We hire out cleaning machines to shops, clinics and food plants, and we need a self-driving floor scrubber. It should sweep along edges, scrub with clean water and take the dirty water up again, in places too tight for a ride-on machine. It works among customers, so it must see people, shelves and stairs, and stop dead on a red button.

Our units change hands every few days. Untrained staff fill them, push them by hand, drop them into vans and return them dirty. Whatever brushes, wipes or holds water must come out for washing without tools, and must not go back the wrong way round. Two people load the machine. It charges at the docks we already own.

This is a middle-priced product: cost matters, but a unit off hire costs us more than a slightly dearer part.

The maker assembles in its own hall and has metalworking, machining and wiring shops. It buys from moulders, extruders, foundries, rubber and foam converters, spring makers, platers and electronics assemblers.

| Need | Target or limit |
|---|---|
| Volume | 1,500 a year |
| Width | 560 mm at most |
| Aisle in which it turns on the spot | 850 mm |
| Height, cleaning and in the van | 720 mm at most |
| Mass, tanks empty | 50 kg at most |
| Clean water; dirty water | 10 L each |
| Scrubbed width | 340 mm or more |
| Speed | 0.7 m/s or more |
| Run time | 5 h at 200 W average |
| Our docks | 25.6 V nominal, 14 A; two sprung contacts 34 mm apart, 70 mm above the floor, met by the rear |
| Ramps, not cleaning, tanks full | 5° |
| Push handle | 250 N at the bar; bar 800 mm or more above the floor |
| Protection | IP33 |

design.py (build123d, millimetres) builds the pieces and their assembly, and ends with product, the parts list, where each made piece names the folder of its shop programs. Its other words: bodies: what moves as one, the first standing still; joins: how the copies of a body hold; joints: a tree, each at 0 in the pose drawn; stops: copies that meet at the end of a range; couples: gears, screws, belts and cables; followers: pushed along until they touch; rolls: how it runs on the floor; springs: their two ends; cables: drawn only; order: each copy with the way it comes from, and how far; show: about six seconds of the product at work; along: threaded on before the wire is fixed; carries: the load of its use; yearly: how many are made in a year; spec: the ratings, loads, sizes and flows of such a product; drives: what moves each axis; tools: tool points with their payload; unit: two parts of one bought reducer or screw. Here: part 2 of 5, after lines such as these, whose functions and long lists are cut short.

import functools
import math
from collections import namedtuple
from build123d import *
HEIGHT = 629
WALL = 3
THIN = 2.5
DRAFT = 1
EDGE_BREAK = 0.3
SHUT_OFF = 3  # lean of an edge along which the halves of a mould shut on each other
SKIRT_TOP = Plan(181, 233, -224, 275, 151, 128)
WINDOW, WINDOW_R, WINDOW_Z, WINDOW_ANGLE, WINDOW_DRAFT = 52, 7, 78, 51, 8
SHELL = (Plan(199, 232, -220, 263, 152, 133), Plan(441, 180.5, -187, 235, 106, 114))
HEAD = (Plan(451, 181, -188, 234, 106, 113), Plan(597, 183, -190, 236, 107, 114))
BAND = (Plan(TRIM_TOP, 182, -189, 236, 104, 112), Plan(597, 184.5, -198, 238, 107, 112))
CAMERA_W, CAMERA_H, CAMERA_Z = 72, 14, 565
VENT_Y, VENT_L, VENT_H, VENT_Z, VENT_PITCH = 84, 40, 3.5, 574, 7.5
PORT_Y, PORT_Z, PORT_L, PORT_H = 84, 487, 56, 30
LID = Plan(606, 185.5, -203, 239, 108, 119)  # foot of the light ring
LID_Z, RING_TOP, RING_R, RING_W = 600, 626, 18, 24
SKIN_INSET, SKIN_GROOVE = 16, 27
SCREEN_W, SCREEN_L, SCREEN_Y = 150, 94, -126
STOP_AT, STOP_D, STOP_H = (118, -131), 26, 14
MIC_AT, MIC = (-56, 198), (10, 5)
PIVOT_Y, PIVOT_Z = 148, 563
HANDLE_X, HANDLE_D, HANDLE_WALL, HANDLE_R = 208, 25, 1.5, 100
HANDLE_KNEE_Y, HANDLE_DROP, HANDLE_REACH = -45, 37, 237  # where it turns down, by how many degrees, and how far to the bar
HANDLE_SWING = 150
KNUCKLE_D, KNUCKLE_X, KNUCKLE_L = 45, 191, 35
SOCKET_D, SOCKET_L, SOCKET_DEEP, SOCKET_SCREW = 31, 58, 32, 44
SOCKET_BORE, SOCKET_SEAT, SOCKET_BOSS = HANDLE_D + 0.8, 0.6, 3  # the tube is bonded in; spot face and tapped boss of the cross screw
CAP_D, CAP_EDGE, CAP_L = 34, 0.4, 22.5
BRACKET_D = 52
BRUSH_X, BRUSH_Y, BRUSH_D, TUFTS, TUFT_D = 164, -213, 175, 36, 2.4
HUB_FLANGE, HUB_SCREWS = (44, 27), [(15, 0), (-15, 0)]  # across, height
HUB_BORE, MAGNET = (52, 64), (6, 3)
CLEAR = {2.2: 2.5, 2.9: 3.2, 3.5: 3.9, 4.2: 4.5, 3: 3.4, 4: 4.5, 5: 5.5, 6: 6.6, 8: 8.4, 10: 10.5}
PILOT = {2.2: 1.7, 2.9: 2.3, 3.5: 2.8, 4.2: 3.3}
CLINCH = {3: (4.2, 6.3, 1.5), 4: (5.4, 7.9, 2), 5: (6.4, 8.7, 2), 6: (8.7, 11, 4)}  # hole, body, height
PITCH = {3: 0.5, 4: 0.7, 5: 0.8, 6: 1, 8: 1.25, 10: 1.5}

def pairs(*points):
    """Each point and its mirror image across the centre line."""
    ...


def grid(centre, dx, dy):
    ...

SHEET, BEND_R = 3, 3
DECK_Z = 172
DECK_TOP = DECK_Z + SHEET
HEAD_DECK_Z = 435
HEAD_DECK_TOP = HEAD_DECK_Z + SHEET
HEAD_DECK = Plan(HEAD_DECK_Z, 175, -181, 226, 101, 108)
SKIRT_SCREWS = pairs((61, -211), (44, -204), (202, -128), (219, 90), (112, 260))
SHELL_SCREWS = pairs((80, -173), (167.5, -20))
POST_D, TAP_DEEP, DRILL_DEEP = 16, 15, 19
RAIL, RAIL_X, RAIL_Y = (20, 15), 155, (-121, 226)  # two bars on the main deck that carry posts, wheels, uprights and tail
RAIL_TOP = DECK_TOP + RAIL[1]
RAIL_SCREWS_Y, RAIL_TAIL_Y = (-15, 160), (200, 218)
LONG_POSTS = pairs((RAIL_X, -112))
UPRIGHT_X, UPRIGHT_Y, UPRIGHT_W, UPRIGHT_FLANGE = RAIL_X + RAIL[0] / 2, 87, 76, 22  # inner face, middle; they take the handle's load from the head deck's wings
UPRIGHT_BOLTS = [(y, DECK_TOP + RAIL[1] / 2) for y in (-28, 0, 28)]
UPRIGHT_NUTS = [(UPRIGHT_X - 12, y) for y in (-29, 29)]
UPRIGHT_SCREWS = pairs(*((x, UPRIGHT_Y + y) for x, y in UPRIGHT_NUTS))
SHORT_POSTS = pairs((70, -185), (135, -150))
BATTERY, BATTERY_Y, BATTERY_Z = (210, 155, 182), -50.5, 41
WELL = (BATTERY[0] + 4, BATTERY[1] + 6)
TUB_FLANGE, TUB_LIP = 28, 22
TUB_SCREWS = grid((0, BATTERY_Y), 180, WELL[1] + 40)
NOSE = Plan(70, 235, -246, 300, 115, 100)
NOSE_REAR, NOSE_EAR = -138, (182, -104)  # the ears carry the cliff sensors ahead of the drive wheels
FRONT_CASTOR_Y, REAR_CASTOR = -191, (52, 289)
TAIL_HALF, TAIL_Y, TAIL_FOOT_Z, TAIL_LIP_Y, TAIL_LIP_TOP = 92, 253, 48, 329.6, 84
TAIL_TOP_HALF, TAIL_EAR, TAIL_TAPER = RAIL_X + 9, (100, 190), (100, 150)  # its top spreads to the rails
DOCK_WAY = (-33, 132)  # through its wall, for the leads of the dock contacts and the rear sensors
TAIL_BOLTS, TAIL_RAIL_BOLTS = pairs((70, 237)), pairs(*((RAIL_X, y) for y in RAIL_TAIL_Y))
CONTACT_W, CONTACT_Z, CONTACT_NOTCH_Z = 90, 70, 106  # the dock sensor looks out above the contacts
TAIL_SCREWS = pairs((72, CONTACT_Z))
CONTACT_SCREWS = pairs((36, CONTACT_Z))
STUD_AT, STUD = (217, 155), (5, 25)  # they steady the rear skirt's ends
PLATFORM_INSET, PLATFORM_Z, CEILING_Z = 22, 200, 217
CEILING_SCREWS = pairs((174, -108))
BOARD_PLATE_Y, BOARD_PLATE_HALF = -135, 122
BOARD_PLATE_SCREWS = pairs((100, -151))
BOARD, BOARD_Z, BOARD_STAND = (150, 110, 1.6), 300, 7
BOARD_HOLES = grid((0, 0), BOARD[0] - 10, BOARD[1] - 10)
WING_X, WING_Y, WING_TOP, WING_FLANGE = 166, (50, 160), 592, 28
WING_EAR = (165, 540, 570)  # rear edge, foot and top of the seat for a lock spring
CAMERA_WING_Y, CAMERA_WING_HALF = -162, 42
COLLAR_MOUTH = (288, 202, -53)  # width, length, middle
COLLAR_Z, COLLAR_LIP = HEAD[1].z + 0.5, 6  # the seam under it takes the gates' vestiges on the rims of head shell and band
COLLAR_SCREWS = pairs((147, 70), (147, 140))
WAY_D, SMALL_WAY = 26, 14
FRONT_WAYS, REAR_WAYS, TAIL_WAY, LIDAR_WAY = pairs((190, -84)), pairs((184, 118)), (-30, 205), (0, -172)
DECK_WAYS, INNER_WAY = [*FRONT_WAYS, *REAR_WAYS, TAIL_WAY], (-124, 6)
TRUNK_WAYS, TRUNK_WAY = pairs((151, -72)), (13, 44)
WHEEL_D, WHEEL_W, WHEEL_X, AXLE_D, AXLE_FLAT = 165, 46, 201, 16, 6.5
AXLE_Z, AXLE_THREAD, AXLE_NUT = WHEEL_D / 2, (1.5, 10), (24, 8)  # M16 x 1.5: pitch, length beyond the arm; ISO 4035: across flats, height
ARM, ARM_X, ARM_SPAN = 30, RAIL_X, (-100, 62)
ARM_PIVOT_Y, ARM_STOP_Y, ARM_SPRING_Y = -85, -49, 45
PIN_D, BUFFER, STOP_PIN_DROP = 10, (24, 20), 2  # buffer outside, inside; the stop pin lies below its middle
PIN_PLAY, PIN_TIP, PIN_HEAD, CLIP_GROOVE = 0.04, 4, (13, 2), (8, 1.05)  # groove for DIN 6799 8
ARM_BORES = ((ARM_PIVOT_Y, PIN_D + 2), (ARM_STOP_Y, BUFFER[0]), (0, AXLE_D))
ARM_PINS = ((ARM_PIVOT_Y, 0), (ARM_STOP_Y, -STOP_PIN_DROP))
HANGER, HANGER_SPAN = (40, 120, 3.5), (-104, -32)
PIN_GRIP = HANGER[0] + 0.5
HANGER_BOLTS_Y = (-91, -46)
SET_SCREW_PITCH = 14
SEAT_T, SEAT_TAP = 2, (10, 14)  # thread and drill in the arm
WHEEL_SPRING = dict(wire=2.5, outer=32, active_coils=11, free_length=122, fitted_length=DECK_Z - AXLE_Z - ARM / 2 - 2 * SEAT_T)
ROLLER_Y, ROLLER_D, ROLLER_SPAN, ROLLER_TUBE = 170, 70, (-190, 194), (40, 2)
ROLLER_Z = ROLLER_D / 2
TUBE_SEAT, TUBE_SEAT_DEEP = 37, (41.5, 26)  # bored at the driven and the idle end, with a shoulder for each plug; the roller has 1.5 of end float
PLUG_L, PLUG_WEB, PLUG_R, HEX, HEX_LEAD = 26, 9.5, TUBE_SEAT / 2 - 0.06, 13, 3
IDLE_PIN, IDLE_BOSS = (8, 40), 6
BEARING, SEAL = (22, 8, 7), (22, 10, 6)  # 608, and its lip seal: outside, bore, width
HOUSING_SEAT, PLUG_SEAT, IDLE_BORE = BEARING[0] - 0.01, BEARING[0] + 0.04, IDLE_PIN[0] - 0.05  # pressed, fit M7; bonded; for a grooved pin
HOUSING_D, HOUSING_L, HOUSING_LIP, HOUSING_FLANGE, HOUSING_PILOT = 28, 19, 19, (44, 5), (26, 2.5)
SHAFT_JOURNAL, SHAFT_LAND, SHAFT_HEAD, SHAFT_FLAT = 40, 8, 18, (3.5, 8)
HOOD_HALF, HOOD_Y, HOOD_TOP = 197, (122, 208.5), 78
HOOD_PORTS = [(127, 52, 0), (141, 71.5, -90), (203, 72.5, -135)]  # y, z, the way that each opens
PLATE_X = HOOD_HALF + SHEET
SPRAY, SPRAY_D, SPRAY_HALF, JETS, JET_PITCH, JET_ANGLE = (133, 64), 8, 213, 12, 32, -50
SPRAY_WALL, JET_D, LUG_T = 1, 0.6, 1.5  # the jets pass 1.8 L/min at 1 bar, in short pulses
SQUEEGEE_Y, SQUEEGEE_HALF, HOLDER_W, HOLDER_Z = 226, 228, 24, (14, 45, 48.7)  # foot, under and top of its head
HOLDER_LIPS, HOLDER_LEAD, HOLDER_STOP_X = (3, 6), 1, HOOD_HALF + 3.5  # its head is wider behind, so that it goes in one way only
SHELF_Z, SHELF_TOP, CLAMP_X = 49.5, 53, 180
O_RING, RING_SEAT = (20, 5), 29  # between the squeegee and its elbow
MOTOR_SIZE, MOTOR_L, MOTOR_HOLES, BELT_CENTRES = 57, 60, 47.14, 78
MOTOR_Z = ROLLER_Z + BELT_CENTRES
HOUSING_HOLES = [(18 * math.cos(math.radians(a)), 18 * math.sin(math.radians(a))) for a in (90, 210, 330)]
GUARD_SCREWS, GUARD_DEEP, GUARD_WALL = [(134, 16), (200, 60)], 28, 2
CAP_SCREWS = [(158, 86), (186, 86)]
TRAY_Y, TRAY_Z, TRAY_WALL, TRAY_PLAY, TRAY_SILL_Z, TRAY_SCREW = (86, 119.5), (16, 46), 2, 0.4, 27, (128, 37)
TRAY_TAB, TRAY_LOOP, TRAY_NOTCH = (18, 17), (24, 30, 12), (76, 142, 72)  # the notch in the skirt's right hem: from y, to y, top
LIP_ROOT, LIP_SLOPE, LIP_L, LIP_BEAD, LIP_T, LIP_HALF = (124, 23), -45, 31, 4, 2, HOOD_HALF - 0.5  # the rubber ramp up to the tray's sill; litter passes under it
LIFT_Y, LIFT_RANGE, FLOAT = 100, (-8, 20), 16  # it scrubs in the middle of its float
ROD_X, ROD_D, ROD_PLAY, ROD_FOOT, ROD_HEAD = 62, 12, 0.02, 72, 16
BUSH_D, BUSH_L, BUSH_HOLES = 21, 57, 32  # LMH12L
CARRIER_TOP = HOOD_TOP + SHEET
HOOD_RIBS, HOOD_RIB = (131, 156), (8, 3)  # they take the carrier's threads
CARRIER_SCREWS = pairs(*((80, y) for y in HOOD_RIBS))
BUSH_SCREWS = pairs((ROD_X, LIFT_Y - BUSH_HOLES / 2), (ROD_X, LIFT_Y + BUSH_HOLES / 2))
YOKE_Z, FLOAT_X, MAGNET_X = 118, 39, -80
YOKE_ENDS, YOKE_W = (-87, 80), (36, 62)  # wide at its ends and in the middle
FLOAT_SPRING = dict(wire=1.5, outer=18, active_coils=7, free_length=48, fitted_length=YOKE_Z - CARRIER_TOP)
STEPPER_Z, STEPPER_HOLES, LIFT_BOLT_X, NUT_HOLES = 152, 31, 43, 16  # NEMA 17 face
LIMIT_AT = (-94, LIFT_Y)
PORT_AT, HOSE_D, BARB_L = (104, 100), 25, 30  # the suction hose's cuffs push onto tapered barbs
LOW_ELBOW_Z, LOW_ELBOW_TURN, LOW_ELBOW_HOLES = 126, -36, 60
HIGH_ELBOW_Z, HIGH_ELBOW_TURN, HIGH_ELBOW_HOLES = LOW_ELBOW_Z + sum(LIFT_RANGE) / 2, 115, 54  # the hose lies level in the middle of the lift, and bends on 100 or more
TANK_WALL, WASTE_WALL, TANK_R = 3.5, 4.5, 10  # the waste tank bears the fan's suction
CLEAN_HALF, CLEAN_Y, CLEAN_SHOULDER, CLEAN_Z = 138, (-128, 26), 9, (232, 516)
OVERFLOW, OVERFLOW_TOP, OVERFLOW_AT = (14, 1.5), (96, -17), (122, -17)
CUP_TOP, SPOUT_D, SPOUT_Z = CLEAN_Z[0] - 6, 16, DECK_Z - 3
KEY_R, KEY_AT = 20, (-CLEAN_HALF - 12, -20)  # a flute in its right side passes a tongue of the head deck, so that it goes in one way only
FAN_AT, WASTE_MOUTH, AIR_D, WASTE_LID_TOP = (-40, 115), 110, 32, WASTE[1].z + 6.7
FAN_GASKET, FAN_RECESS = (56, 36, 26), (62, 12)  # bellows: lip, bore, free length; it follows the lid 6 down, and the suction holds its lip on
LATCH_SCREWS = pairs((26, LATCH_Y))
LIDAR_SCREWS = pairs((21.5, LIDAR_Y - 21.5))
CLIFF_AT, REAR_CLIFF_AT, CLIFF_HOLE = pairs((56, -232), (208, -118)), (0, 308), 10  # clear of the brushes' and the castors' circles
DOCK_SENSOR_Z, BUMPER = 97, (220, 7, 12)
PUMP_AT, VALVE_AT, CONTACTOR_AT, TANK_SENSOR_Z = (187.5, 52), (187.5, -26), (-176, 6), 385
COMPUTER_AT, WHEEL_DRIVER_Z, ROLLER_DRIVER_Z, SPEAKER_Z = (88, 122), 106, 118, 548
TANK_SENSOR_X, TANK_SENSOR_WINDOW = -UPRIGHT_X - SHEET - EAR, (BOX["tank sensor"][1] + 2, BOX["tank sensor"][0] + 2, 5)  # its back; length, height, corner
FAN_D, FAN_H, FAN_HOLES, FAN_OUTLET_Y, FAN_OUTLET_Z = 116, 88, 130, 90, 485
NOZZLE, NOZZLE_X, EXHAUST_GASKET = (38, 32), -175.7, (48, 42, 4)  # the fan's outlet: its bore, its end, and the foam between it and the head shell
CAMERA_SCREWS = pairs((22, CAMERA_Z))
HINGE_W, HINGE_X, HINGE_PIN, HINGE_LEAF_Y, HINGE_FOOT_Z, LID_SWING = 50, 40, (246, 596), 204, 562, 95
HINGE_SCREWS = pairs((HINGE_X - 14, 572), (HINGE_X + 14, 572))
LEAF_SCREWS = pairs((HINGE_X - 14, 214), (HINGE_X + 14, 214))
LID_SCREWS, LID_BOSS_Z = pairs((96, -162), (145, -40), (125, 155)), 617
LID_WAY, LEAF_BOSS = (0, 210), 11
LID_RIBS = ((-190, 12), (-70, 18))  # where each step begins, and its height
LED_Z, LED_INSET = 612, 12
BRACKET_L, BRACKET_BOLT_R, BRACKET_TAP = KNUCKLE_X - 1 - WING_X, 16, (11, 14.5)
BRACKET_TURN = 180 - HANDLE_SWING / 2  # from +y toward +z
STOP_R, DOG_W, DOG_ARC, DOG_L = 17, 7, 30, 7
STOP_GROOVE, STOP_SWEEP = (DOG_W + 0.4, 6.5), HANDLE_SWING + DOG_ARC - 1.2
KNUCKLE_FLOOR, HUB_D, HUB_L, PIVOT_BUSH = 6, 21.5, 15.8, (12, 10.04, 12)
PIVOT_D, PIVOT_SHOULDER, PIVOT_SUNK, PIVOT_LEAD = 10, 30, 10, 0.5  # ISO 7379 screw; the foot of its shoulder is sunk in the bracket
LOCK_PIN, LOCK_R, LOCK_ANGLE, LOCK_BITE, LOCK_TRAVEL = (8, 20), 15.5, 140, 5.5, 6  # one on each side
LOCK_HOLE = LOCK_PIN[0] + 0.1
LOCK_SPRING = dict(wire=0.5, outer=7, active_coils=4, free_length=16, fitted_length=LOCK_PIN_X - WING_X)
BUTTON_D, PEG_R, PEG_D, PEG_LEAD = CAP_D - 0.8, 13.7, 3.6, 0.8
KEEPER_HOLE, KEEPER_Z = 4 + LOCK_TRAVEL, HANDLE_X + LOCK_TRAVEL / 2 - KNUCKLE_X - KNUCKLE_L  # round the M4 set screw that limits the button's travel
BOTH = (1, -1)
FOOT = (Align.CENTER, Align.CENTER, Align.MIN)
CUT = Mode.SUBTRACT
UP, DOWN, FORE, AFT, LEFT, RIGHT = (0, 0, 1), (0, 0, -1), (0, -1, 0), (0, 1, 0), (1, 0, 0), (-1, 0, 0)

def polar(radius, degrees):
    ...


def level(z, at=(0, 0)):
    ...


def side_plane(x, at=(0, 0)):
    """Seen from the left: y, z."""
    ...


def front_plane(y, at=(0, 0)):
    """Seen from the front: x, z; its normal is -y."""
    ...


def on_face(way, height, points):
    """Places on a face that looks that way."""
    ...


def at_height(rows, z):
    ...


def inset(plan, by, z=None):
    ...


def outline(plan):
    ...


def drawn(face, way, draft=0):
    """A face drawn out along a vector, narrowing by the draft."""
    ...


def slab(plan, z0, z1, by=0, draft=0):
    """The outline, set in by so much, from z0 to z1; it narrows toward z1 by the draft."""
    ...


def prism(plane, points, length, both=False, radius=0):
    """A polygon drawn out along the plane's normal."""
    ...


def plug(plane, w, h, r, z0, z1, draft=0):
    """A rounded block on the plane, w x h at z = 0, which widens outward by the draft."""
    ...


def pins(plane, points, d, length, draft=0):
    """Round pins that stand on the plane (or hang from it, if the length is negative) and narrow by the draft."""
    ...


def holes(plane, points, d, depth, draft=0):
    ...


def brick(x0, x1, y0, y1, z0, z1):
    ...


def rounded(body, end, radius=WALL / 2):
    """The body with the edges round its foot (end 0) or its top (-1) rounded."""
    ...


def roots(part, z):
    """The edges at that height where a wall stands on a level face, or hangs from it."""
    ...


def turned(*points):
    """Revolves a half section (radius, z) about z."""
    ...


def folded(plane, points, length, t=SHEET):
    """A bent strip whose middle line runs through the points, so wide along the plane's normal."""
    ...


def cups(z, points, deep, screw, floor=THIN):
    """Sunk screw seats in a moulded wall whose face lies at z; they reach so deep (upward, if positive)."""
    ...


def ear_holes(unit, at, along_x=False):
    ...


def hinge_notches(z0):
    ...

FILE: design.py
def make_collar():
    top, plan = COLLAR_Z, HEAD[1]._replace(front=BAND[1].front)
    mouth = level(top, (0, COLLAR_MOUTH[2]))
    with BuildPart() as collar:
        add(slab(plan, top, top + THIN))
        add(slab(plan, top, top - COLLAR_LIP, 5, DRAFT).cut(slab(plan, top + 1, top - COLLAR_LIP - 1, 7, -DRAFT)))  # lip inside band and head
        add(plug(mouth, COLLAR_MOUTH[0] + 4.5, COLLAR_MOUTH[1] + 4.5, 22, -COLLAR_LIP, 0, DRAFT))
        fillet(roots(collar.part, top), THIN / 2)
        add(plug(mouth, *COLLAR_MOUTH[:2], 20, -COLLAR_LIP - 1, THIN + 1, DRAFT), mode=CUT)
        add(hinge_notches(top - 8), mode=CUT)
        cups(top + THIN, COLLAR_SCREWS, WING_TOP - top - THIN, 4)
        holes(level(top), [LID_WAY], 20, THIN)
    return collar.part


# ---- Lid
def make_lid_tray():
    floor = LID_Z + THIN
    with BuildPart() as tray:
        add(slab(LID, LID.z, LID_Z, 1, 3))
        add(slab(LID, LID.z, LID.z + 2, THIN + 0.4, 3))  # lip inside the light ring
        add(slab(LID, LID.z + 3, floor, 4.6, 3), mode=CUT)
        add(slab(LID, floor, LED_Z + 6, LED_INSET, 0.6).cut(slab(LID, LED_Z + 7, floor, LED_INSET + 1.6, 0.6), plug(level(floor, LID_WAY), 14, 40, 2, 0, 20, 2)))  # wall for the LED strip
        cups(LID_Z, LID_SCREWS, LID_BOSS_Z - LID_Z, 3.5)
        add(pins(level(floor), LEAF_SCREWS, 9, LEAF_BOSS, DRAFT))  # bosses for the hinges
        for x, y in LEAF_SCREWS:  # ribs that carry the hinges' torque
            add([plug(level(floor, (x, (start + y - 3.5) / 2)), 1.6, y - 3.5 - start, 0.6, 0, high, -0.6) for start, high in LID_RIBS])
        holes(level(LID_Z), LEAF_SCREWS, PILOT[4.2], LEAF_BOSS + THIN, 0.5)
        holes(level(LID_Z), [LID_WAY], 18, THIN)
    return tray.part


def ring_body(depth, z0, z1):
    with BuildPart() as body:
        add(slab(LID, z0, z1, depth, 2))
        fillet(body.edges().group_by(Axis.Z)[-1], RING_R - depth)
    return body.part


def make_light_ring():
    with BuildPart() as ring:
        add(ring_body(0, LID.z, RING_TOP))
        add(ring_body(THIN, LID.z - 1, RING_TOP - THIN), mode=CUT)
        add(slab(LID, LID.z, RING_TOP + 1, RING_W), mode=CUT)
    return ring.part


def make_lid_skin():
    with BuildPart() as lid:
        add(slab(LID, RING_TOP, HEIGHT, SKIN_INSET, 3))
        fillet(lid.edges().group_by(Axis.Z)[-1], 2)
        add(slab(LID, HEIGHT - 0.5, HEIGHT + 1, SKIN_GROOVE).cut(slab(LID, HEIGHT - 1, HEIGHT + 2, SKIN_GROOVE + 1.2), brick(-300, 300, -300, SCREEN_Y + SCREEN_L / 2, 0, 700)), mode=CUT)  # fine seam round the top
        add(plug(level(RING_TOP, (0, SCREEN_Y)), SCREEN_W, SCREEN_L, 1.5, -1, WALL + 1), mode=CUT)
        holes(level(RING_TOP), [STOP_AT], 16.2, WALL)  # 16 mm panel button
        holes(level(RING_TOP), [MIC_AT], 2, WALL)
        add(pins(level(RING_TOP), LID_SCREWS, 7.5, LID_BOSS_Z - RING_TOP, DRAFT))
        holes(level(LID_BOSS_Z), LID_SCREWS, PILOT[3.5], RING_TOP - LID_BOSS_Z, 0.5)
    return lid.part


# ---- Handle
def handle_corners():
    """The corners of its middle line, from the pivot axis."""
    run, drop = polar(HANDLE_REACH, HANDLE_DROP)
    side = [(HANDLE_X, SOCKET_DEEP - SOCKET_L, 0), (HANDLE_X, HANDLE_KNEE_Y - PIVOT_Y, 0), (HANDLE_X, HANDLE_KNEE_Y - PIVOT_Y - run, -drop)]
    return side + [(-x, y, z) for x, y, z in side[::-1]]


def make_handle_tube():
    with BuildPart() as tube:
        with BuildLine() as path:
            FilletPolyline(*handle_corners(), radius=HANDLE_R)
        with BuildSketch(Plane(handle_corners()[0], z_dir=(0, -1, 0))):
            Circle(HANDLE_D / 2)
            Circle(HANDLE_D / 2 - HANDLE_WALL, mode=CUT)
        sweep(path=path.wire())
        holes(Plane.YZ.offset(-300), [(-SOCKET_SCREW, 0)], CLEAR[4], 600)
    return tube.part


def socket_bore():
    """Its end follows the wall round the pivot."""
    bore = pins(front_plane(-SOCKET_L, (0, HANDLE_X - KNUCKLE_X)), [(0, 0)], SOCKET_BORE, CAP_D / 2 - SOCKET_L, 0.6)[0]
    return bore.cut(*pins(Plane.XY, [(0, 0)], CAP_D + 8, KNUCKLE_L))


def lock_holes(radius):
    """What lies over the lock pin with the handle folded, and with it raised."""
    return [polar(radius, BRACKET_TURN + LOCK_ANGLE + 90 + turn) for turn in (0, HANDLE_SWING)]


def make_knuckle(drilled=True):
    """About the pivot, which is z; z = 0 faces the bracket, and the socket points to -y."""
    middle = HANDLE_X - KNUCKLE_X
    socket = front_plane(-SOCKET_L, (0, middle))
    with BuildPart() as knuckle:
        add(pins(level(middle), [(0, 0)], KNUCKLE_D, KNUCKLE_L - middle, 1.5) + pins(level(middle), [(0, 0)], KNUCKLE_D, -middle, 1.5))
        fillet(knuckle.edges().group_by(Axis.Z)[-1], 1.5)
        add(pins(socket, [(0, 0)], SOCKET_D, -SOCKET_L))
        add(plug(front_plane(KNUCKLE_D / 2, (0, middle)), 8, 8, 1, 0, 2, 5))  # land for the gate and the set screw
        holes(level(KNUCKLE_L), [(0, 0)], CAP_D, KNUCKLE_FLOOR - KNUCKLE_L, 1.5)
        add(pins(level(KNUCKLE_FLOOR), [(0, 0)], HUB_D, HUB_L - KNUCKLE_FLOOR, 2))
        with BuildSketch(mode=Mode.PRIVATE) as dog:  # runs in the bracket's groove
            SlotArc(CenterArc((0, 0), STOP_R, -90 - DOG_ARC / 2, DOG_ARC), DOG_W)
        add(drawn(dog.sketch.face(), Vector(0, 0, -DOG_L), 2))
        holes(Plane.XY, lock_holes(LOCK_R), LOCK_HOLE - 0.6, KNUCKLE_FLOOR, 1.5)
        add(pins(level(middle), [(0, -SOCKET_SCREW)], 10, -middle - SOCKET_BOSS, 3))
        add(socket_bore(), mode=CUT)
        holes(level(middle + SOCKET_D / 2 - SOCKET_SEAT), [(0, -SOCKET_SCREW)], 8, 3, -5)
        holes(level(HUB_L), [(0, 0)], PIVOT_BUSH[0] - 0.6, -HUB_L, 2)
        if drilled:
            holes(Plane.XY, [(0, 0)], PIVOT_BUSH[0], HUB_L)
            holes(Plane.XY, lock_holes(LOCK_R), LOCK_HOLE, KNUCKLE_FLOOR)
            holes(level(KNUCKLE_FLOOR), lock_holes(LOCK_R), LOCK_HOLE, 2.4, 59)  # the drill's point
            holes(level(middle), [(0, -SOCKET_SCREW)], CLEAR[4], SOCKET_D)
            holes(level(middle), [(0, -SOCKET_SCREW)], 4, -SOCKET_D)
            holes(front_plane(KNUCKLE_D / 2), [(0, middle)], 4, 8)
    return knuckle.part


def make_lock_button(drilled=True):
    """One of its two pegs pushes the lock pin out of the knuckle."""
    with BuildPart() as button:
        add(pins(Plane.XY, [(0, 0)], BUTTON_D, -CAP_L, 1.5))
        holes(level(-CAP_L), [(0, 0)], BUTTON_D - 4, CAP_L - 2, 0.6)
        chamfer(button.edges().group_by(Axis.Z)[-1], CAP_EDGE)
        add(pins(level(-1), lock_holes(PEG_R), PEG_D, LOCK_BITE + 1 - KNUCKLE_L, 0.6))
        chamfer(button.edges().group_by(Axis.Z)[0], PEG_LEAD)  # the lock pin slides under the idle peg and pushes the button back
        if drilled:
            holes(front_plane(CAP_D / 2), [(0, KEEPER_Z)], KEEPER_HOLE, 4)
    return button.part


def bracket_bolts():
    return [polar(BRACKET_BOLT_R, angle) for angle in (0, 90, 180, 270)]


def make_handle_bracket():
    """z = 0 lies on the head deck's wing; the groove is even about +x."""
    with BuildPart() as bracket:
        Cylinder(BRACKET_D / 2, BRACKET_L, align=FOOT)
        chamfer(bracket.edges().filter_by(GeomType.CIRCLE), 1)
        with BuildSketch(level(BRACKET_L)):
            SlotArc(CenterArc((0, 0), STOP_R, -STOP_SWEEP / 2, STOP_SWEEP), STOP_GROOVE[0])
        extrude(amount=-STOP_GROOVE[1], mode=CUT)
        holes(Plane.XY, [(0, 0)], 8, BRACKET_L)
        holes(level(BRACKET_L), [(0, 0)], PIVOT_D, -PIVOT_SUNK)  # seat of the ISO 7379 shoulder
        chamfer(bracket.faces().sort_by(Axis.Z)[-1].edges().sort_by_distance((0, 0, BRACKET_L))[0], PIVOT_LEAD)
        holes(Plane.XY, [polar(LOCK_R, LOCK_ANGLE)], LOCK_HOLE, BRACKET_L)
        holes(Plane.XY, bracket_bolts(), 6, BRACKET_TAP[0])
        holes(Plane.XY, bracket_bolts(), 6 - PITCH[6], BRACKET_TAP[1])
    return bracket.part


# ---- Chassis
def wing_bolts():
    """Three of the bracket's four holes, as y and z."""
    return [(PIVOT_Y + y, PIVOT_Z + z) for y, z in (polar(BRACKET_BOLT_R, BRACKET_TURN + turn) for turn in (0, 90, 180))]


def brush_motor_place(side):
    """The gearbox stands in from its shaft, toward the middle of the corner."""
    return Pos(side * BRUSH_X, BRUSH_Y, NOSE.z + SHEET) * Rot(0, 0, side * 30) * Rot(180, 0, 0)


def corner_sensor_place(side):
    x, y = polar(NOSE.r_front - 6, WINDOW_ANGLE)
    return Pos(side * (NOSE.half - NOSE.r_front + x), NOSE.front + NOSE.r_front - y, NOSE.z + SHEET) * Rot(0, 0, -side * WINDOW_ANGLE)


def spots(place, points):
    return [tuple((place * Pos(*p)).position)[:2] for p in points]


GEARBOX_HOLES = [(x, y - 7) for x, y in (polar(15.5, a) for a in (30, 150, 270))]
BRUSH_MOTOR_SCREWS = [p for side in BOTH for p in spots(brush_motor_place(side), GEARBOX_HOLES)]
NOSE_SCREWS = [p for side in BOTH for p in spots(corner_sensor_place(side), ear_holes("corner sensor", (0, 0)))] + [p for at in CLIFF_AT for p in ear_holes("cliff sensor", at, True)]
HANGER_BOLTS = pairs(*((RAIL_X, y) for y in HANGER_BOLTS_Y))
RAIL_SCREWS = pairs(*((RAIL_X, y) for y in RAIL_SCREWS_Y))
SEAT_SCREWS = pairs((ARM_X, ARM_SPRING_Y))
HIGH_ELBOW_SCREWS = [(PORT_AT[0] + side * HIGH_ELBOW_HOLES / 2, PORT_AT[1]) for side in BOTH]
FAN_SCREWS = [(FAN_AT[0] + x, FAN_AT[1] + y) for x, y in (polar(FAN_HOLES / 2, a) for a in (60, 160, 300))]
TUB_Y = (BATTERY_Y - WELL[1] / 2, BATTERY_Y + WELL[1] / 2)
TAPS = {  # M3 threads through the sheets
    "Main deck": on_face(DOWN, DECK_Z, [*HIGH_ELBOW_SCREWS, *ear_holes("limit switch", LIMIT_AT)]),
    "Battery tub": on_face(FORE, TUB_Y[0] - SHEET, ear_holes("roller driver", (0, ROLLER_DRIVER_Z), True)) + on_face(AFT, TUB_Y[1] + SHEET, ear_holes("wheel driver", (0, WHEEL_DRIVER_Z), True)),
    "Nose plate": on_face(UP, NOSE.z + SHEET, NOSE_SCREWS),
    "Head deck": on_face(DOWN, HEAD_DECK_Z, [*FAN_SCREWS, *ear_holes("computer", COMPUTER_AT)]) + on_face(LEFT, WING_X, ear_holes("speaker", (VENT_Y, SPEAKER_Z), True)),
    "Upright": on_face(LEFT, UPRIGHT_X + SHEET, ear_holes("tank sensor", (0, TANK_SENSOR_Z), True)),
    "Tail bracket": on_face(UP, TAIL_FOOT_Z + SHEET, ear_holes("cliff sensor", REAR_CLIFF_AT, True)) + on_face(AFT, TAIL_Y + SHEET, ear_holes("dock sensor", (0, DOCK_SENSOR_Z), True)),
    "Drive plate": on_face(RIGHT, -PLATE_X, GUARD_SCREWS)}


def tap(sheet):
    add([pin for place in TAPS[sheet] for pin in pins(Plane(place), [(0, 0)], 3, -SHEET)], mode=CUT)


def make_main_deck(drilled=True):
    with BuildPart() as deck:
        with BuildSketch(level(DECK_Z)):
            add(Face(outline(inset(SKIRT_TOP, 4.5, 0))))
            with Locations((0, BATTERY_Y)):
                RectangleRounded(*WELL, 4, mode=CUT)
            with Locations(*pairs((WHEEL_X + 25, 0))):
                RectangleRounded(WHEEL_W + 54, 80, 6, mode=CUT)
            with Locations((0, LIFT_Y)):
                RectangleRounded(46, 46, 4, mode=CUT)
            for d, points in ((CLINCH[4][0], [*SKIRT_SCREWS, *LATCH_SCREWS]), (CLEAR[5], [*TUB_SCREWS, *LONG_POSTS, *SHORT_POSTS, *RAIL_SCREWS, *TAIL_BOLTS, *TAIL_RAIL_BOLTS, *pairs((LIFT_BOLT_X, LIFT_Y))]),
                              (CLEAR[6], [*HANGER_BOLTS, *pairs((ROD_X, LIFT_Y))]), (CLEAR[4], SEAT_SCREWS), (SPOUT_D + 2, [OVERFLOW_AT]),
                              (WAY_D, DECK_WAYS), (SMALL_WAY, [LIDAR_WAY]), (HOSE_D + 4.4, [PORT_AT]), (CLEAR[3], LIDAR_SCREWS), (STUD[0], pairs(STUD_AT))):
                with Locations(*points):
                    Circle(d / 2, mode=CUT)
        extrude(amount=SHEET)
        if drilled:
            tap("Main deck")
    return deck.part


def make_battery_tub(drilled=True):
    front, rear, floor, top = TUB_Y[0] - SHEET / 2, TUB_Y[1] + SHEET / 2, BATTERY_Z - SHEET / 2, DECK_Z - SHEET / 2
    half, lip = WELL[0] / 2, WELL[0] / 2 + SHEET / 2
    with BuildPart() as tub:
        add(folded(side_plane(BEND_R - half), [(front - TUB_FLANGE, top), (front, top), (front, floor), (rear, floor), (rear, top), (rear + TUB_FLANGE, top)], 2 * (half - BEND_R)))
        add(folded(front_plane(BATTERY_Y + 40), [(-lip, floor + TUB_LIP), (-lip, floor), (lip, floor), (lip, floor + TUB_LIP)], 80))
        holes(level(DECK_Z), TUB_SCREWS, CLINCH[5][0], -SHEET)
        holes(level(BATTERY_Z), grid((0, BATTERY_Y), 100, 70), 30, -SHEET)  # drains
        if drilled:
            tap("Battery tub")
    return tub.part


def make_nose_plate(drilled=True):
    with BuildPart() as plate:
        with BuildSketch(level(NOSE.z)) as blank:
            add(Face(outline(NOSE._replace(z=0))))
            for half, y in ((NOSE_EAR[0], NOSE_REAR), (300, NOSE_EAR[1])):
                with Locations((0, y)):
                    Rectangle(2 * half, 600, align=(Align.CENTER, Align.MIN), mode=CUT)
            fillet([v for v in blank.vertices() if v.Y > NOSE_REAR - 1 and (v.Y > NOSE_EAR[1] - 1 or abs(v.X) < NOSE_EAR[0] + 1)], 6)
            for d, points in ((CLEAR[5], SHORT_POSTS), (CLEAR[10], [(0, FRONT_CASTOR_Y)]), (12.4, pairs((BRUSH_X, BRUSH_Y))), (CLEAR[3], BRUSH_MOTOR_SCREWS), (CLIFF_HOLE, CLIFF_AT)):
                with Locations(*points):
                    Circle(d / 2, mode=CUT)
        extrude(amount=SHEET)
        if drilled:
            tap("Nose plate")
    return plate.part


def make_tail_bracket(drilled=True):
    wall, foot, lip, top = TAIL_Y + SHEET / 2, TAIL_FOOT_Z + SHEET / 2, TAIL_LIP_Y - SHEET / 2, DECK_Z - SHEET / 2
    with BuildPart() as bracket:
        add(folded(side_plane(-TAIL_TOP_HALF), [(TAIL_EAR[1], top), (wall, top), (wall, foot), (lip, foot), (lip, TAIL_LIP_TOP)], 2 * TAIL_TOP_HALF))
        add(plug(level(DECK_Z, (0, wall - 78)), 2 * TAIL_EAR[0], 100, 12, -SHEET, 0), mode=CUT)
        for side in BOTH:
            add(prism(front_plane(400), [(side * TAIL_HALF, 0), (side * TAIL_HALF, TAIL_TAPER[0]), (side * TAIL_TOP_HALF, TAIL_TAPER[1]), (side * TAIL_TOP_HALF, 0)], 400 - TAIL_Y), mode=CUT)
        holes(level(DECK_Z), TAIL_BOLTS + TAIL_RAIL_BOLTS, CLINCH[5][0], -SHEET)
        holes(level(TAIL_FOOT_Z), pairs(REAR_CASTOR), CLEAR[8], SHEET)
        holes(level(TAIL_FOOT_Z), [REAR_CLIFF_AT], CLIFF_HOLE, SHEET)
        holes(front_plane(TAIL_LIP_Y), TAIL_SCREWS, CLINCH[5][0], SHEET)
        holes(front_plane(TAIL_LIP_Y), CONTACT_SCREWS, CLINCH[4][0], SHEET)
        holes(front_plane(TAIL_LIP_Y), [(0, CONTACT_Z)], SMALL_WAY, SHEET)
        holes(front_plane(TAIL_Y), [DOCK_WAY], WAY_D, -SHEET)
        if drilled:
            tap("Tail bracket")
            rims = [face for face in bracket.faces().filter_by(GeomType.PLANE) if abs(abs(face.center().X) - TAIL_HALF) < 0.01 or abs(face.center().Z - TAIL_LIP_TOP) < 0.01]
            chamfer([edge for face in rims for edge in face.edges() if abs(edge.length - SHEET) > 0.01], EDGE_BREAK)  # brushed off, where a hand reaches under the skirt
    return bracket.part


RAIL_BORES = [(CLEAR[5], [LONG_POSTS[0][1], *RAIL_TAIL_Y]), (CLEAR[6], HANGER_BOLTS_Y)]
RAIL_THREADS = [(5, [(0, y) for y in RAIL_SCREWS_Y]), (4, [(0, ARM_SPRING_Y)])]


def make_rail():
    """One bar for both sides; x = 0 is its middle."""
    w, h = RAIL
    with BuildPart() as rail:
        with BuildSketch(front_plane(RAIL_Y[1], (0, DECK_TOP + h / 2))):
            Rectangle(w, h)
        extrude(amount=RAIL_Y[1] - RAIL_Y[0])
        for d, points in [*((d, [(0, y) for y in ys]) for d, ys in RAIL_BORES), *RAIL_THREADS]:
            holes(level(DECK_TOP), points, d, h)
        holes(side_plane(-w / 2, (UPRIGHT_Y, 0)), UPRIGHT_BOLTS, 6, w)
    return rail.part


def make_upright(drilled=True):
    """The left one, with y = 0 in its middle; the right one is the same, turned round."""
    web, top = UPRIGHT_X + SHEET / 2, HEAD_DECK_Z - SHEET / 2
    with BuildPart() as upright:
        add(folded(front_plane(UPRIGHT_W / 2), [(web, DECK_TOP + 0.5), (web, top), (UPRIGHT_X - UPRIGHT_FLANGE, top)], UPRIGHT_W))
        holes(side_plane(UPRIGHT_X), UPRIGHT_BOLTS, CLEAR[6], SHEET)
        add(plug(side_plane(UPRIGHT_X, (0, TANK_SENSOR_Z)), *TANK_SENSOR_WINDOW, 0, SHEET), mode=CUT)  # the level sensor stands through it, close to the tank
        holes(level(HEAD_DECK_Z), UPRIGHT_NUTS, CLINCH[5][0], -SHEET)
        if drilled:
            tap("Upright")
    return upright.part

def make_board_plate():
    """The wall for the control board; its foot is the ceiling of the lidar slot."""
    wall, foot, top = BOARD_PLATE_Y + SHEET / 2, CEILING_Z + SHEET / 2, HEAD_DECK_Z - SHEET / 2
    tangent = BOARD_PLATE_Y - BEND_R
    with BuildPart() as plate:
        with BuildSketch(level(CEILING_Z)):
            add(Face(outline(inset(at_height(SHELL, CEILING_Z + SHEET), WALL + 2, 0))))
            Polygon((-300, -100), (-165, -100), (-165, tangent - 3), (165, tangent - 3), (165, -100), (300, -100), (300, 400), (-300, 400), align=None, mode=CUT)
        extrude(amount=SHEET)
        add(folded(side_plane(-BOARD_PLATE_HALF), [(tangent - 10, foot), (wall, foot), (wall, top), (wall - 27, top)], 2 * BOARD_PLATE_HALF))
        holes(level(CEILING_Z), CEILING_SCREWS, CLEAR[3.5], SHEET)
        holes(level(HEAD_DECK_Z), BOARD_PLATE_SCREWS, CLINCH[4][0], -SHEET)
        holes(front_plane(BOARD_PLATE_Y, (0, BOARD_Z)), BOARD_HOLES, CLINCH[3][0], -SHEET)
    return plate.part


def make_head_deck(drilled=True):
    floor, side, top = HEAD_DECK_Z + SHEET / 2, WING_X - SHEET / 2, WING_TOP - SHEET / 2
    flat, rear, front = WING_X - SHEET - BEND_R, HEAD_DECK.rear - SHEET / 2, CAMERA_WING_Y + SHEET / 2
    hinge_half = HINGE_X + HINGE_W / 2
    with BuildPart() as deck:
        add(slab(HEAD_DECK, HEAD_DECK_Z, HEAD_DECK_TOP))
        add([brick(s * (flat - 3), s * 200, WING_Y[0] - 4, 300, 0, HEIGHT) for s in BOTH], mode=CUT)
        add([brick(-200, 200, rear - 8, 300, 0, HEIGHT), brick(-CAMERA_WING_HALF - 3, CAMERA_WING_HALF + 3, -300, front + 8, 0, HEIGHT)], mode=CUT)
        add(folded(front_plane(WING_Y[1]), [(WING_FLANGE - WING_X, top), (-side, top), (-side, floor), (side, floor), (side, top), (WING_X - WING_FLANGE, top)], WING_Y[1] - WING_Y[0]))
        add(folded(side_plane(-hinge_half), [(rear - 20, floor), (rear, floor), (rear, WING_TOP - 4)], 2 * hinge_half))
        add(folded(side_plane(-CAMERA_WING_HALF), [(front + 20, floor), (front, floor), (front, CAMERA_Z + 14)], 2 * CAMERA_WING_HALF))
        add(plug(level(HEAD_DECK_Z, (0, sum(CLEAN_Y) / 2)), 2 * CLEAN_HALF + 4, CLEAN_Y[1] - CLEAN_Y[0] + 4, TANK_R, 0, SHEET).cut(*pins(level(HEAD_DECK_Z), [KEY_AT], 2 * KEY_R - 5, SHEET)), mode=CUT)
        add([brick(s * WING_X, s * (WING_X - SHEET), WING_Y[1], *WING_EAR) for s in BOTH])
        add([plug(level(HEAD_DECK_Z, at), *TRUNK_WAY, 20, 0, SHEET) for at in TRUNK_WAYS], mode=CUT)
        for d, points in ((CLEAR[5], LONG_POSTS + UPRIGHT_SCREWS), (CLINCH[4][0], SHELL_SCREWS), (CLEAR[4], BOARD_PLATE_SCREWS), (FAN_RECESS[0], [FAN_AT])):
            holes(level(HEAD_DECK_Z), points, d, SHEET)
        holes(level(WING_TOP), COLLAR_SCREWS, CLINCH[4][0], -SHEET)
        holes(level(WING_TOP), UPRIGHT_SCREWS, 6, -SHEET)  # for the driver
        holes(side_plane(-WING_X), wing_bolts(), CLEAR[6], 2 * WING_X)
        holes(side_plane(-WING_X), [(VENT_Y, SPEAKER_Z)], 34, 2 * WING_X)
        add(plug(side_plane(WING_X, (PORT_Y, PORT_Z)), 19.2, 12.9, 0.3, -SHEET, 0), mode=CUT)  # rocker switch, 19 x 13
        add(plug(side_plane(-WING_X, (FAN_OUTLET_Y, FAN_OUTLET_Z)), NOZZLE[0] + 7, NOZZLE[1] + 7, 6.5, 0, SHEET), mode=CUT)
        holes(front_plane(HEAD_DECK.rear), HINGE_SCREWS, CLINCH[5][0], SHEET)
        holes(front_plane(CAMERA_WING_Y), CAMERA_SCREWS, CLEAR[3], -SHEET)
        if drilled:
            tap("Head deck")
    return deck.part


LONG_POST_L, SHORT_POST_L = HEAD_DECK_Z - RAIL_TOP, DECK_Z - NOSE.z - SHEET


def post(length):
    with BuildPart() as bar:
        Cylinder(POST_D / 2, length, align=FOOT)
        chamfer(bar.edges().filter_by(GeomType.CIRCLE), 0.5)
        for z, way in ((length, -1), (0, 1)):
            holes(level(z), [(0, 0)], 5, way * TAP_DEEP)
            holes(level(z), [(0, 0)], 5 - PITCH[5], way * DRILL_DEEP)
    return bar.part


def make_long_post():
    return post(LONG_POST_L)


def make_short_post():
    return post(SHORT_POST_L)


# ---- Wheel suspension; the origin lies on the wheel's axis, in the middle of the arm
def make_wheel_hanger():
    (w, h, wall), top = HANGER, DECK_Z - AXLE_Z
    with BuildPart() as hanger:
        with BuildSketch(front_plane(HANGER_SPAN[1], (0, top - h / 2))):
            Rectangle(w, h)
            Rectangle(w - 2 * wall, h - 2 * wall, mode=CUT)
        extrude(amount=HANGER_SPAN[1] - HANGER_SPAN[0])
        holes(side_plane(-w / 2), ARM_PINS, PIN_D, w)
        holes(level(top), [(0, y) for y in HANGER_BOLTS_Y], CLINCH[6][0], -wall)
    return hanger.part


def make_wheel_arm():
    with BuildPart() as arm:
        with BuildSketch(front_plane(ARM_SPAN[1])):
            Rectangle(ARM, ARM)
        extrude(amount=ARM_SPAN[1] - ARM_SPAN[0])
        for y, d in ARM_BORES:
            for side in BOTH:
                with Locations(Plane((side * ARM / 2, y, 0), z_dir=(side, 0, 0))):
                    CounterSinkHole(d / 2, d / 2 + 0.5, ARM, 90)
        holes(level(ARM / 2), pairs((SET_SCREW_PITCH / 2, 0)), 6, -ARM / 2)
        holes(level(ARM / 2), [(0, ARM_SPRING_Y)], 4, -SEAT_TAP[0])
        holes(level(ARM / 2), [(0, ARM_SPRING_Y)], 4 - PITCH[4], -SEAT_TAP[1])
    return arm.part


def make_arm_pin():
    """Its head seats at z = 0; the groove takes an E-clip DIN 6799 8."""
    r, tip, head, high = (PIN_D - PIN_PLAY) / 2, -PIN_GRIP - PIN_TIP, PIN_HEAD[0] / 2, PIN_HEAD[1]
    with BuildPart() as pin:
        turned((0, high), (0, tip), (r - 0.6, tip), (r, tip + 0.6), (r, 0), (head, 0), (head, high - 0.4), (head - 0.4, high))
        add(tube(PIN_D + 2, (PIN_D + 2 - CLIP_GROOVE[0]) / 2, -PIN_GRIP - CLIP_GROOVE[1], -PIN_GRIP), mode=CUT)
    return pin.part


def make_spring_seat():
    flange = WHEEL_SPRING["outer"] / 2
    spigot = flange - WHEEL_SPRING["wire"] - 0.8
    with BuildPart() as seat:
        turned((CLEAR[4] / 2, SEAT_T), (CLEAR[4] / 2, 0), (flange, 0), (flange, SEAT_T), (spigot, SEAT_T), (spigot - 0.3, 9), (spigot - 1.8, 9), (spigot - 2, SEAT_T))
        fillet(roots(seat.part, SEAT_T), SEAT_T / 2)
    return seat.part


def coil(spring):
    with BuildPart() as tube:
        Cylinder(spring["outer"] / 2, spring["fitted_length"], align=FOOT)
        Cylinder(spring["outer"] / 2 - spring["wire"], spring["fitted_length"], align=FOOT, mode=CUT)
    return tube.part


def make_wheel_spring():
    return coil(WHEEL_SPRING)


def make_float_spring():
    return coil(FLOAT_SPRING)


def make_lock_spring():
    return coil(LOCK_SPRING)


# ---- Side brush
def make_brush_hub():
    """It slides onto the 6 mm D shaft, and hangs by the step of the flat on a magnet that clings to the shaft's end."""
    (flange, z), (foot, top), magnet = HUB_FLANGE, HUB_BORE, MAGNET[0] / 2 + 0.08
    r, pocket = flange / 2, foot - MAGNET[1]
    with BuildPart() as hub:
        turned((0, foot), (magnet, foot), (magnet, pocket), (3.3, pocket - 1), (3.9, z), (7.4, z), (7.5, z - 6), (8.6, z - 6), (8.8, z - 5), (8.9, z), (r, z), (r, z + THIN), (8, z + THIN), (6.3, z + THIN + 2), (5.6, top), (0, top))
        with BuildSketch(level(top)):
            Circle(3.15)
            with Locations((0, 2.65)):
                Rectangle(7, 2, align=(Align.CENTER, Align.MIN), mode=CUT)
        extrude(amount=foot - top, taper=0.55, mode=CUT)
        holes(level(top), [(0, 0)], 7.2, -3, 20)
        holes(level(z), HUB_SCREWS, CLEAR[2.9], THIN)
    return hub.part


# ---- Brush deck
def hood_section():
    (front, rear), (near, far) = HOOD_Y, (HOLDER_W / 2 + lip + 0.4 for lip in HOLDER_LIPS)
    back, floor, roof, t = TRAY_Y[0] - TRAY_PLAY, TRAY_Z[0], TRAY_Z[1] + TRAY_PLAY, TRAY_WALL
    sill = TRAY_Y[1] + TRAY_PLAY
    channel = [(front, roof + t), (back - t, roof + t), (back - t, floor - t), (sill + t, floor - t), (sill + t, LIP_ROOT[1]), (sill, LIP_ROOT[1]), (sill, floor), (back, floor), (back, roof), (front + WALL, roof)]  # for the dust tray
    with BuildSketch(Plane.YZ) as section:
        Polygon(*channel, (front + WALL, HOOD_TOP - WALL), (rear - WALL, HOOD_TOP - WALL), (rear - WALL, SHELF_Z), (SQUEEGEE_Y + far + WALL, SHELF_Z),
                (SQUEEGEE_Y + far + WALL, SHELF_TOP), (rear, SHELF_TOP), (rear, HOOD_TOP), (front, HOOD_TOP), align=None)
        with Locations((SQUEEGEE_Y + (far - near) / 2, SHELF_Z)):  # T-slot for the squeegee
            Rectangle(near + far + 2 * WALL, 7, align=(Align.CENTER, Align.MAX))
            Rectangle(near + far, SHELF_Z - HOLDER_Z[1] + 0.1, align=(Align.CENTER, Align.MAX), mode=CUT)
        with Locations((SQUEEGEE_Y, SHELF_Z)):
            Rectangle(HOLDER_W + 0.8, 8, align=(Align.CENTER, Align.MAX), mode=CUT)
        with Locations(*[(y, HOOD_TOP - WALL) for y in HOOD_RIBS]):
            Rectangle(*HOOD_RIB, align=(Align.CENTER, Align.MAX))
        with Locations(Location(LIP_ROOT, LIP_SLOPE)):  # groove for the ramp's bead
            Circle(LIP_BEAD / 2 + t)
            Circle(LIP_BEAD / 2 + 0.15, mode=CUT)
            Rectangle(2 * LIP_BEAD, LIP_T + 0.4, align=(Align.MIN, Align.CENTER), mode=CUT)
        for y, z, way in HOOD_PORTS:
            with Locations(Location((y, z), way)):
                Circle(4.2)
                Circle(PILOT[4.2] / 2, mode=CUT)
                Polygon((0, 0), (5, -2.6), (5, 2.6), align=None, mode=CUT)
    return section.sketch


def lip_section():
    with BuildSketch(Plane.YZ) as section:
        with Locations(Location(LIP_ROOT, LIP_SLOPE)):
            Circle(LIP_BEAD / 2)
            Rectangle(LIP_L, LIP_T, align=(Align.MIN, Align.CENTER))
    return section.sketch


def make_ramp_lip():
    with BuildPart() as lip:
        extrude(lip_section(), LIP_HALF, both=True)
    return lip.part


LOW_ELBOW_SCREWS = pairs((LOW_ELBOW_HOLES / 2, SQUEEGEE_Y))


def make_hood():
    with BuildPart() as hood:
        extrude(hood_section(), HOOD_HALF, both=True)
        holes(level(HOOD_TOP), CARRIER_SCREWS, 4, -WALL - HOOD_RIB[1])
        for d, points in ((RING_SEAT, [(0, SQUEEGEE_Y)]), (4, [*LOW_ELBOW_SCREWS, (CLAMP_X, SQUEEGEE_Y)])):
            holes(level(SHELF_TOP), points, d, SHELF_Z - SHELF_TOP)
    return hood.part


def make_drive_plate(drilled=True):
    front, rear, top = HOOD_Y[0] - 2, HOOD_Y[1] - 2.5, MOTOR_Z + MOTOR_SIZE / 2 + 2
    with BuildPart() as plate:
        with BuildSketch(side_plane(-PLATE_X)) as blank:
            Polygon((front, 9), (rear, 9), (rear, SHELF_TOP), (rear + 5, SHELF_TOP + 6), (rear + 5, HOOD_TOP + 2), (ROLLER_Y + 31, top), (ROLLER_Y - 31, top), (front, HOOD_TOP + 2), align=None)
            fillet(blank.vertices(), 4)
            for d, points in ((CLEAR[4.2], [p[:2] for p in HOOD_PORTS]), (SPRAY_D + 0.2, [SPRAY]), (HOUSING_PILOT[0] + 0.2, [(ROLLER_Y, ROLLER_Z)]), (CLEAR[3], [(ROLLER_Y + y, ROLLER_Z + z) for y, z in HOUSING_HOLES]), (41, [(ROLLER_Y, MOTOR_Z)]),
                              (CLINCH[4][0], [TRAY_SCREW])):
                with Locations(*points):
                    Circle(d / 2, mode=CUT)
            with Locations(*grid((ROLLER_Y, MOTOR_Z), MOTOR_HOLES, MOTOR_HOLES)):  # slots to tension the belt
                SlotCenterToCenter(2, CLEAR[4], rotation=90, mode=CUT)
        extrude(amount=SHEET)
        if drilled:
            tap("Drive plate")
    return plate.part


def make_idle_plate():
    front, rear, arch = HOOD_Y[0] - 2, HOOD_Y[1] + 2.5, ROLLER_D / 2 + 1
    with BuildPart() as plate:
        with BuildSketch(side_plane(HOOD_HALF)) as blank:
            Polygon((front, 9), (ROLLER_Y - arch, 9), (ROLLER_Y - arch, ROLLER_Z), (ROLLER_Y, SHELF_TOP), (rear, SHELF_TOP), (rear, HOOD_TOP + 2), (rear - 14, 95), (front + 24, 95), (front, HOOD_TOP + 2), align=None)
            fillet([v for v in blank.vertices() if abs(v.Y - ROLLER_Z) > 1 and abs(v.X - ROLLER_Y) > 1], 3)
            for d, points in ((2 * arch, [(ROLLER_Y, ROLLER_Z)]), (CLEAR[4.2], [p[:2] for p in HOOD_PORTS]), (SPRAY_D + 0.2, [SPRAY]), (CLINCH[4][0], CAP_SCREWS)):
                with Locations(*points):
                    Circle(d / 2, mode=CUT)
        extrude(amount=SHEET)
    return plate.part


def make_carrier():
    with BuildPart() as carrier:
        with BuildSketch(level(HOOD_TOP)):
            with Locations((0, 120)):
                RectangleRounded(180, 90, 8)
            for d, points in ((CLEAR[4], CARRIER_SCREWS), (CLINCH[4][0], BUSH_SCREWS), (6.2, pairs((FLOAT_X, LIFT_Y))), (ROD_D + 1, pairs((ROD_X, LIFT_Y))), (NUT_HOLES + 8, [(0, LIFT_Y)])):
                with Locations(*points):
                    Circle(d / 2, mode=CUT)
        extrude(amount=SHEET)
    return carrier.part


def make_yoke():
    end, middle = (w / 2 for w in YOKE_W)
    side = [(YOKE_ENDS[1], end), (16, middle), (-16, middle), (YOKE_ENDS[0], end)]
    with BuildPart() as yoke:
        with BuildSketch(level(YOKE_Z, (0, LIFT_Y))) as blank:
            Polygon(*side, *[(x, -y) for x, y in side[::-1]], align=None)
            fillet(blank.vertices(), 8)
            for d, points in ((10.5, [(0, 0)]), (8.3, pairs((FLOAT_X, 0))), (BUSH_D + 2, pairs((ROD_X, 0))), (MAGNET[0] + 0.1, [(MAGNET_X, 0)])):
                with Locations(*points):
                    Circle(d / 2, mode=CUT)
            SlotCenterToCenter(NUT_HOLES, CLEAR[3], rotation=90, mode=CUT)  # for the lead nut's screws
            fillet(blank.vertices().sort_by_distance((0, 0, 0)).filter_by(lambda v: v.X != 0 and abs(v.X) < 2)[:4], 1)
        extrude(amount=SHEET)
    return yoke.part


def make_lift_bracket():
    web, top, wall = STEPPER_Z - SHEET / 2, DECK_Z - SHEET / 2, 28
    with BuildPart() as bracket:
        add(folded(front_plane(LIFT_Y + 22), [(-52, top), (-wall, top), (-wall, web), (wall, web), (wall, top), (52, top)], 44))
        holes(level(DECK_Z), pairs((LIFT_BOLT_X, LIFT_Y)), CLINCH[5][0], -SHEET)
        holes(level(STEPPER_Z, (0, LIFT_Y)), grid((0, 0), STEPPER_HOLES, STEPPER_HOLES), CLEAR[3], -SHEET)
        holes(level(STEPPER_Z, (0, LIFT_Y)), [(0, 0)], 22.3, -SHEET)
    return bracket.part


ROD_L, ROD_STOP = DECK_Z - ROD_FOOT, CARRIER_TOP + BUSH_L + LIFT_RANGE[1] - ROD_FOOT


def make_guide_rod():
    """Its shoulder is the lift's upper stop. Its screw is tightened last, when the bush has found its place."""
    r, head = (ROD_D - ROD_PLAY) / 2, ROD_HEAD / 2
    with BuildPart() as rod:
        turned((0, 0), (r - 1, 0), (r, 1), (r, ROD_STOP), (head, ROD_STOP), (head, ROD_L - 0.5), (head - 0.5, ROD_L), (0, ROD_L))
        holes(level(ROD_L), [(0, 0)], 6, -TAP_DEEP)
        holes(level(ROD_L), [(0, 0)], 6 - PITCH[6], -DRILL_DEEP)
    return rod.part


def make_bearing_housing():
    """z = 0 lies on the drive plate; it takes two 608 bearings and a 10 x 22 x 6 lip seal."""
    lip, pilot, flange, barrel, seat = (d / 2 for d in (HOUSING_LIP, HOUSING_PILOT[0], HOUSING_FLANGE[0], HOUSING_D, HOUSING_SEAT))
    foot, shoulder, top = -HOUSING_PILOT[1], HOUSING_FLANGE[1], HOUSING_L
    with BuildPart() as housing:
        turned((lip, foot), (pilot - 0.4, foot), (pilot, foot + 0.4), (pilot, 0), (flange, 0), (flange, shoulder), (barrel, shoulder), (barrel, top - 0.5), (barrel - 0.5, top), (seat + 0.5, top), (seat, top - 0.5), (seat, -1), (lip, -1))
        holes(Plane.XY, HOUSING_HOLES, 3, shoulder)
    return housing.part


def make_drive_shaft():
    """z = 0 is the shoulder that meets the bearing."""
    r, land, top = BEARING[1] / 2, SEAL[1] / 2, SHAFT_LAND + SHAFT_HEAD
    with BuildPart() as shaft:
        with BuildSketch(level(SHAFT_LAND)):
            RegularPolygon(HEX / 2, 6, major_radius=False)
        extrude(amount=SHAFT_HEAD)
        add(pins(level(top), [(0, 0)], HEX - 2 * HEX_LEAD, -SHAFT_HEAD, -45), mode=Mode.INTERSECT)  # pointed, to find the roller's socket
        turned((0, -SHAFT_JOURNAL), (r - 0.5, -SHAFT_JOURNAL), (r, 0.5 - SHAFT_JOURNAL), (r, 0), (land - 0.4, 0), (land, 0.4), (land, SHAFT_LAND), (0, SHAFT_LAND))
        add(brick(-r, r, SHAFT_FLAT[0], r, -SHAFT_JOURNAL, SHAFT_FLAT[1] - SHAFT_JOURNAL), mode=CUT)  # flat for the pulley's set screw
    return shaft.part


def tube(d, wall, z0, z1):
    with BuildPart() as length:
        with BuildSketch(level(z0)):
            Circle(d / 2)
            Circle(d / 2 - wall, mode=CUT)
        extrude(amount=z1 - z0)
    return length.part


def make_roller_tube():
    with BuildPart() as pipe:
        add(tube(*ROLLER_TUBE, *ROLLER_SPAN))
        for end, deep, way in zip(ROLLER_SPAN, TUBE_SEAT_DEEP, BOTH):
            holes(level(end), [(0, 0)], TUBE_SEAT, way * deep)
    return pipe.part


def make_roller_plug(bored=True):
    """One moulding for both ends: a 608 seat at z = 0, a hexagon socket at the other end."""
    r, web, seat, deep = PLUG_R, PLUG_WEB, PLUG_SEAT / 2, BEARING[2]
    with BuildPart() as body:
        turned((seat - 0.2, 0), (13.2, 0), (13.4, deep), (16, deep), (16.2, 0), (r - 0.12, 0), (r, web), (r - 0.2, PLUG_L), (16.3, PLUG_L), (16, web), (10.8, web), (10.6, PLUG_L), (0, PLUG_L), (0, deep + 1), (9.4, deep + 1), (9.5, deep), (seat - 0.35, deep))
        if bored:
            holes(Plane.XY, [(0, 0)], PLUG_SEAT, deep)
        with BuildSketch(level(PLUG_L)):
            RegularPolygon(HEX / 2 + 0.3, 6, major_radius=False)
        extrude(amount=-PLUG_L + 8, taper=0.5, mode=CUT)
        holes(level(PLUG_L), [(0, 0)], HEX + 2 * HEX_LEAD, -HEX_LEAD, 45)  # funnel
    return body.part


def cover_body(section, z0, z1, by=0):
    return drawn(Face(section.outer_wire().offset_2d(-by) if by else section.outer_wire()).moved(Pos(0, 0, z0)), Vector(0, 0, z1 - z0), 1.5)


def end_cap_section():
    with BuildSketch() as section:
        with Locations((2, -1)):
            RectangleRounded(68, 56, 13)
    return section.sketch.face()


def make_end_cap(reamed=True):
    """About the roller's axis; z = 0 lies on the idle plate."""
    ears = [(y - ROLLER_Y, z - ROLLER_Z) for y, z in CAP_SCREWS]
    with BuildPart() as cap:
        add(rounded(cover_body(end_cap_section(), 0, GUARD_DEEP), -1, 1.5 * WALL))
        add(plug(level(0, (2, 37)), 44, 44, 6, 0, WALL))
        add(rounded(cover_body(end_cap_section(), 0, GUARD_DEEP - WALL, WALL), -1), mode=CUT)
        add(pins(level(GUARD_DEEP - 1), [(0, 0)], 13.4, 1 - GUARD_DEEP - IDLE_BOSS, 1.5))
        fillet(roots(cap.part, WALL) + roots(cap.part, GUARD_DEEP - WALL), WALL / 2)
        holes(level(-IDLE_BOSS), [(0, 0)], IDLE_PIN[0] - 0.5, IDLE_BOSS + GUARD_DEEP, 0.7)
        if reamed:
            holes(level(-IDLE_BOSS), [(0, 0)], IDLE_BORE, IDLE_BOSS + GUARD_DEEP)
        holes(Plane.XY, ears, CLEAR[4], WALL)
    return cap.part


def guard_section():
    with BuildSketch() as section:
        Circle(29)
        with Locations((0, BELT_CENTRES)):
            Circle(14.5)
        lean = math.degrees(math.asin((29 - 14.5) / BELT_CENTRES))
        (x0, y0), (x1, y1) = polar(29, lean), polar(14.5, lean)
        Polygon((x0, y0), (x1, y1 + BELT_CENTRES), (-x1, y1 + BELT_CENTRES), (-x0, y0), align=None)
    return section.sketch.face()


def make_belt_guard():
    """About the roller's axis; z = 0 lies on the drive plate."""
    ears = [(ROLLER_Y - y, z - ROLLER_Z) for y, z in GUARD_SCREWS]
    with BuildPart() as guard:
        add(rounded(cover_body(guard_section(), 0, GUARD_DEEP), -1, 1.5 * GUARD_WALL))
        with BuildSketch():
            for x, y in ears:
                SlotCenterPoint((x / 2, y), (x, y), 10)
        extrude(amount=THIN)
        add(rounded(cover_body(guard_section(), 0, GUARD_DEEP - GUARD_WALL, GUARD_WALL), -1, GUARD_WALL / 2), mode=CUT)
        fillet(roots(guard.part, THIN), GUARD_WALL / 2)
        holes(Plane.XY, ears, CLEAR[3], THIN)
    return guard.part


def tray_body(by):
    (front, rear), (floor, rim) = TRAY_Y, TRAY_Z
    return plug(level(rim, (-TRAY_WALL / 2, (front + rear) / 2)), 2 * (PLATE_X - by) + TRAY_WALL, rear - front - 2 * by, 2.5 - by, floor + by - rim, 0, 0.7)


def tray_mouth():
    """Above the sill its rear wall is open to the roller."""
    rim = Face.make_rect(2 * HOOD_HALF - 2, 3 * TRAY_WALL, level(TRAY_Z[1], (-1, TRAY_Y[1] - 1)))
    return drawn(rim, Vector(0, 0, TRAY_SILL_Z - TRAY_Z[1]), SHUT_OFF)


def tray_loop(by=0):
    (w, l, h), rim = TRAY_LOOP, TRAY_Z[1]
    return plug(level(rim, (-PLATE_X - w / 2, sum(TRAY_Y) / 2)), w - 2 * by, l - 2 * by, 2.5 - by, -h, 0, 0.7)


def make_dust_tray(drilled=True):
    """A pan with a sill toward the roller; it is drawn out to the right by its finger loop."""
    (length, high), rim = TRAY_TAB, TRAY_Z[1]
    with BuildPart() as tray:
        add([tray_body(0), tray_loop()])
        add(plug(level(rim, (-PLATE_X - TRAY_WALL / 2, TRAY_Y[1] + length / 2 - 2)), TRAY_WALL, length + 2, 0.5, -high, 0, 0.6))
        add([tray_body(TRAY_WALL), tray_mouth(), tray_loop(TRAY_WALL)], mode=CUT)
        if drilled:
            holes(side_plane(-PLATE_X), [TRAY_SCREW], CLEAR[4], -TRAY_WALL)
    return tray.part


JET_X = [(k - (JETS - 1) / 2) * JET_PITCH for k in range(JETS)]


def make_spray_bar():
    """Along z; its jets point to +x."""
    with BuildPart() as bar:
        add(tube(SPRAY_D, SPRAY_WALL, -SPRAY_HALF, SPRAY_HALF))
        holes(Plane.YZ, [(0, z) for z in JET_X], JET_D, SPRAY_D)
    return bar.part


def make_spray_lug():
    """Welded to the spray bar and held under a screw of the idle plate, it keeps the jets' aim."""
    with BuildPart() as lug:
        with BuildSketch(side_plane(PLATE_X)):
            SlotCenterPoint(Vector(SPRAY).add(Vector(HOOD_PORTS[0][:2])) / 2, SPRAY, SPRAY_D + 5)
            for d, at in ((SPRAY_D + 0.1, SPRAY), (CLEAR[4.2], HOOD_PORTS[0][:2])):
                with Locations(at):
                    Circle(d / 2, mode=CUT)
        extrude(amount=LUG_T)
    return lug.part
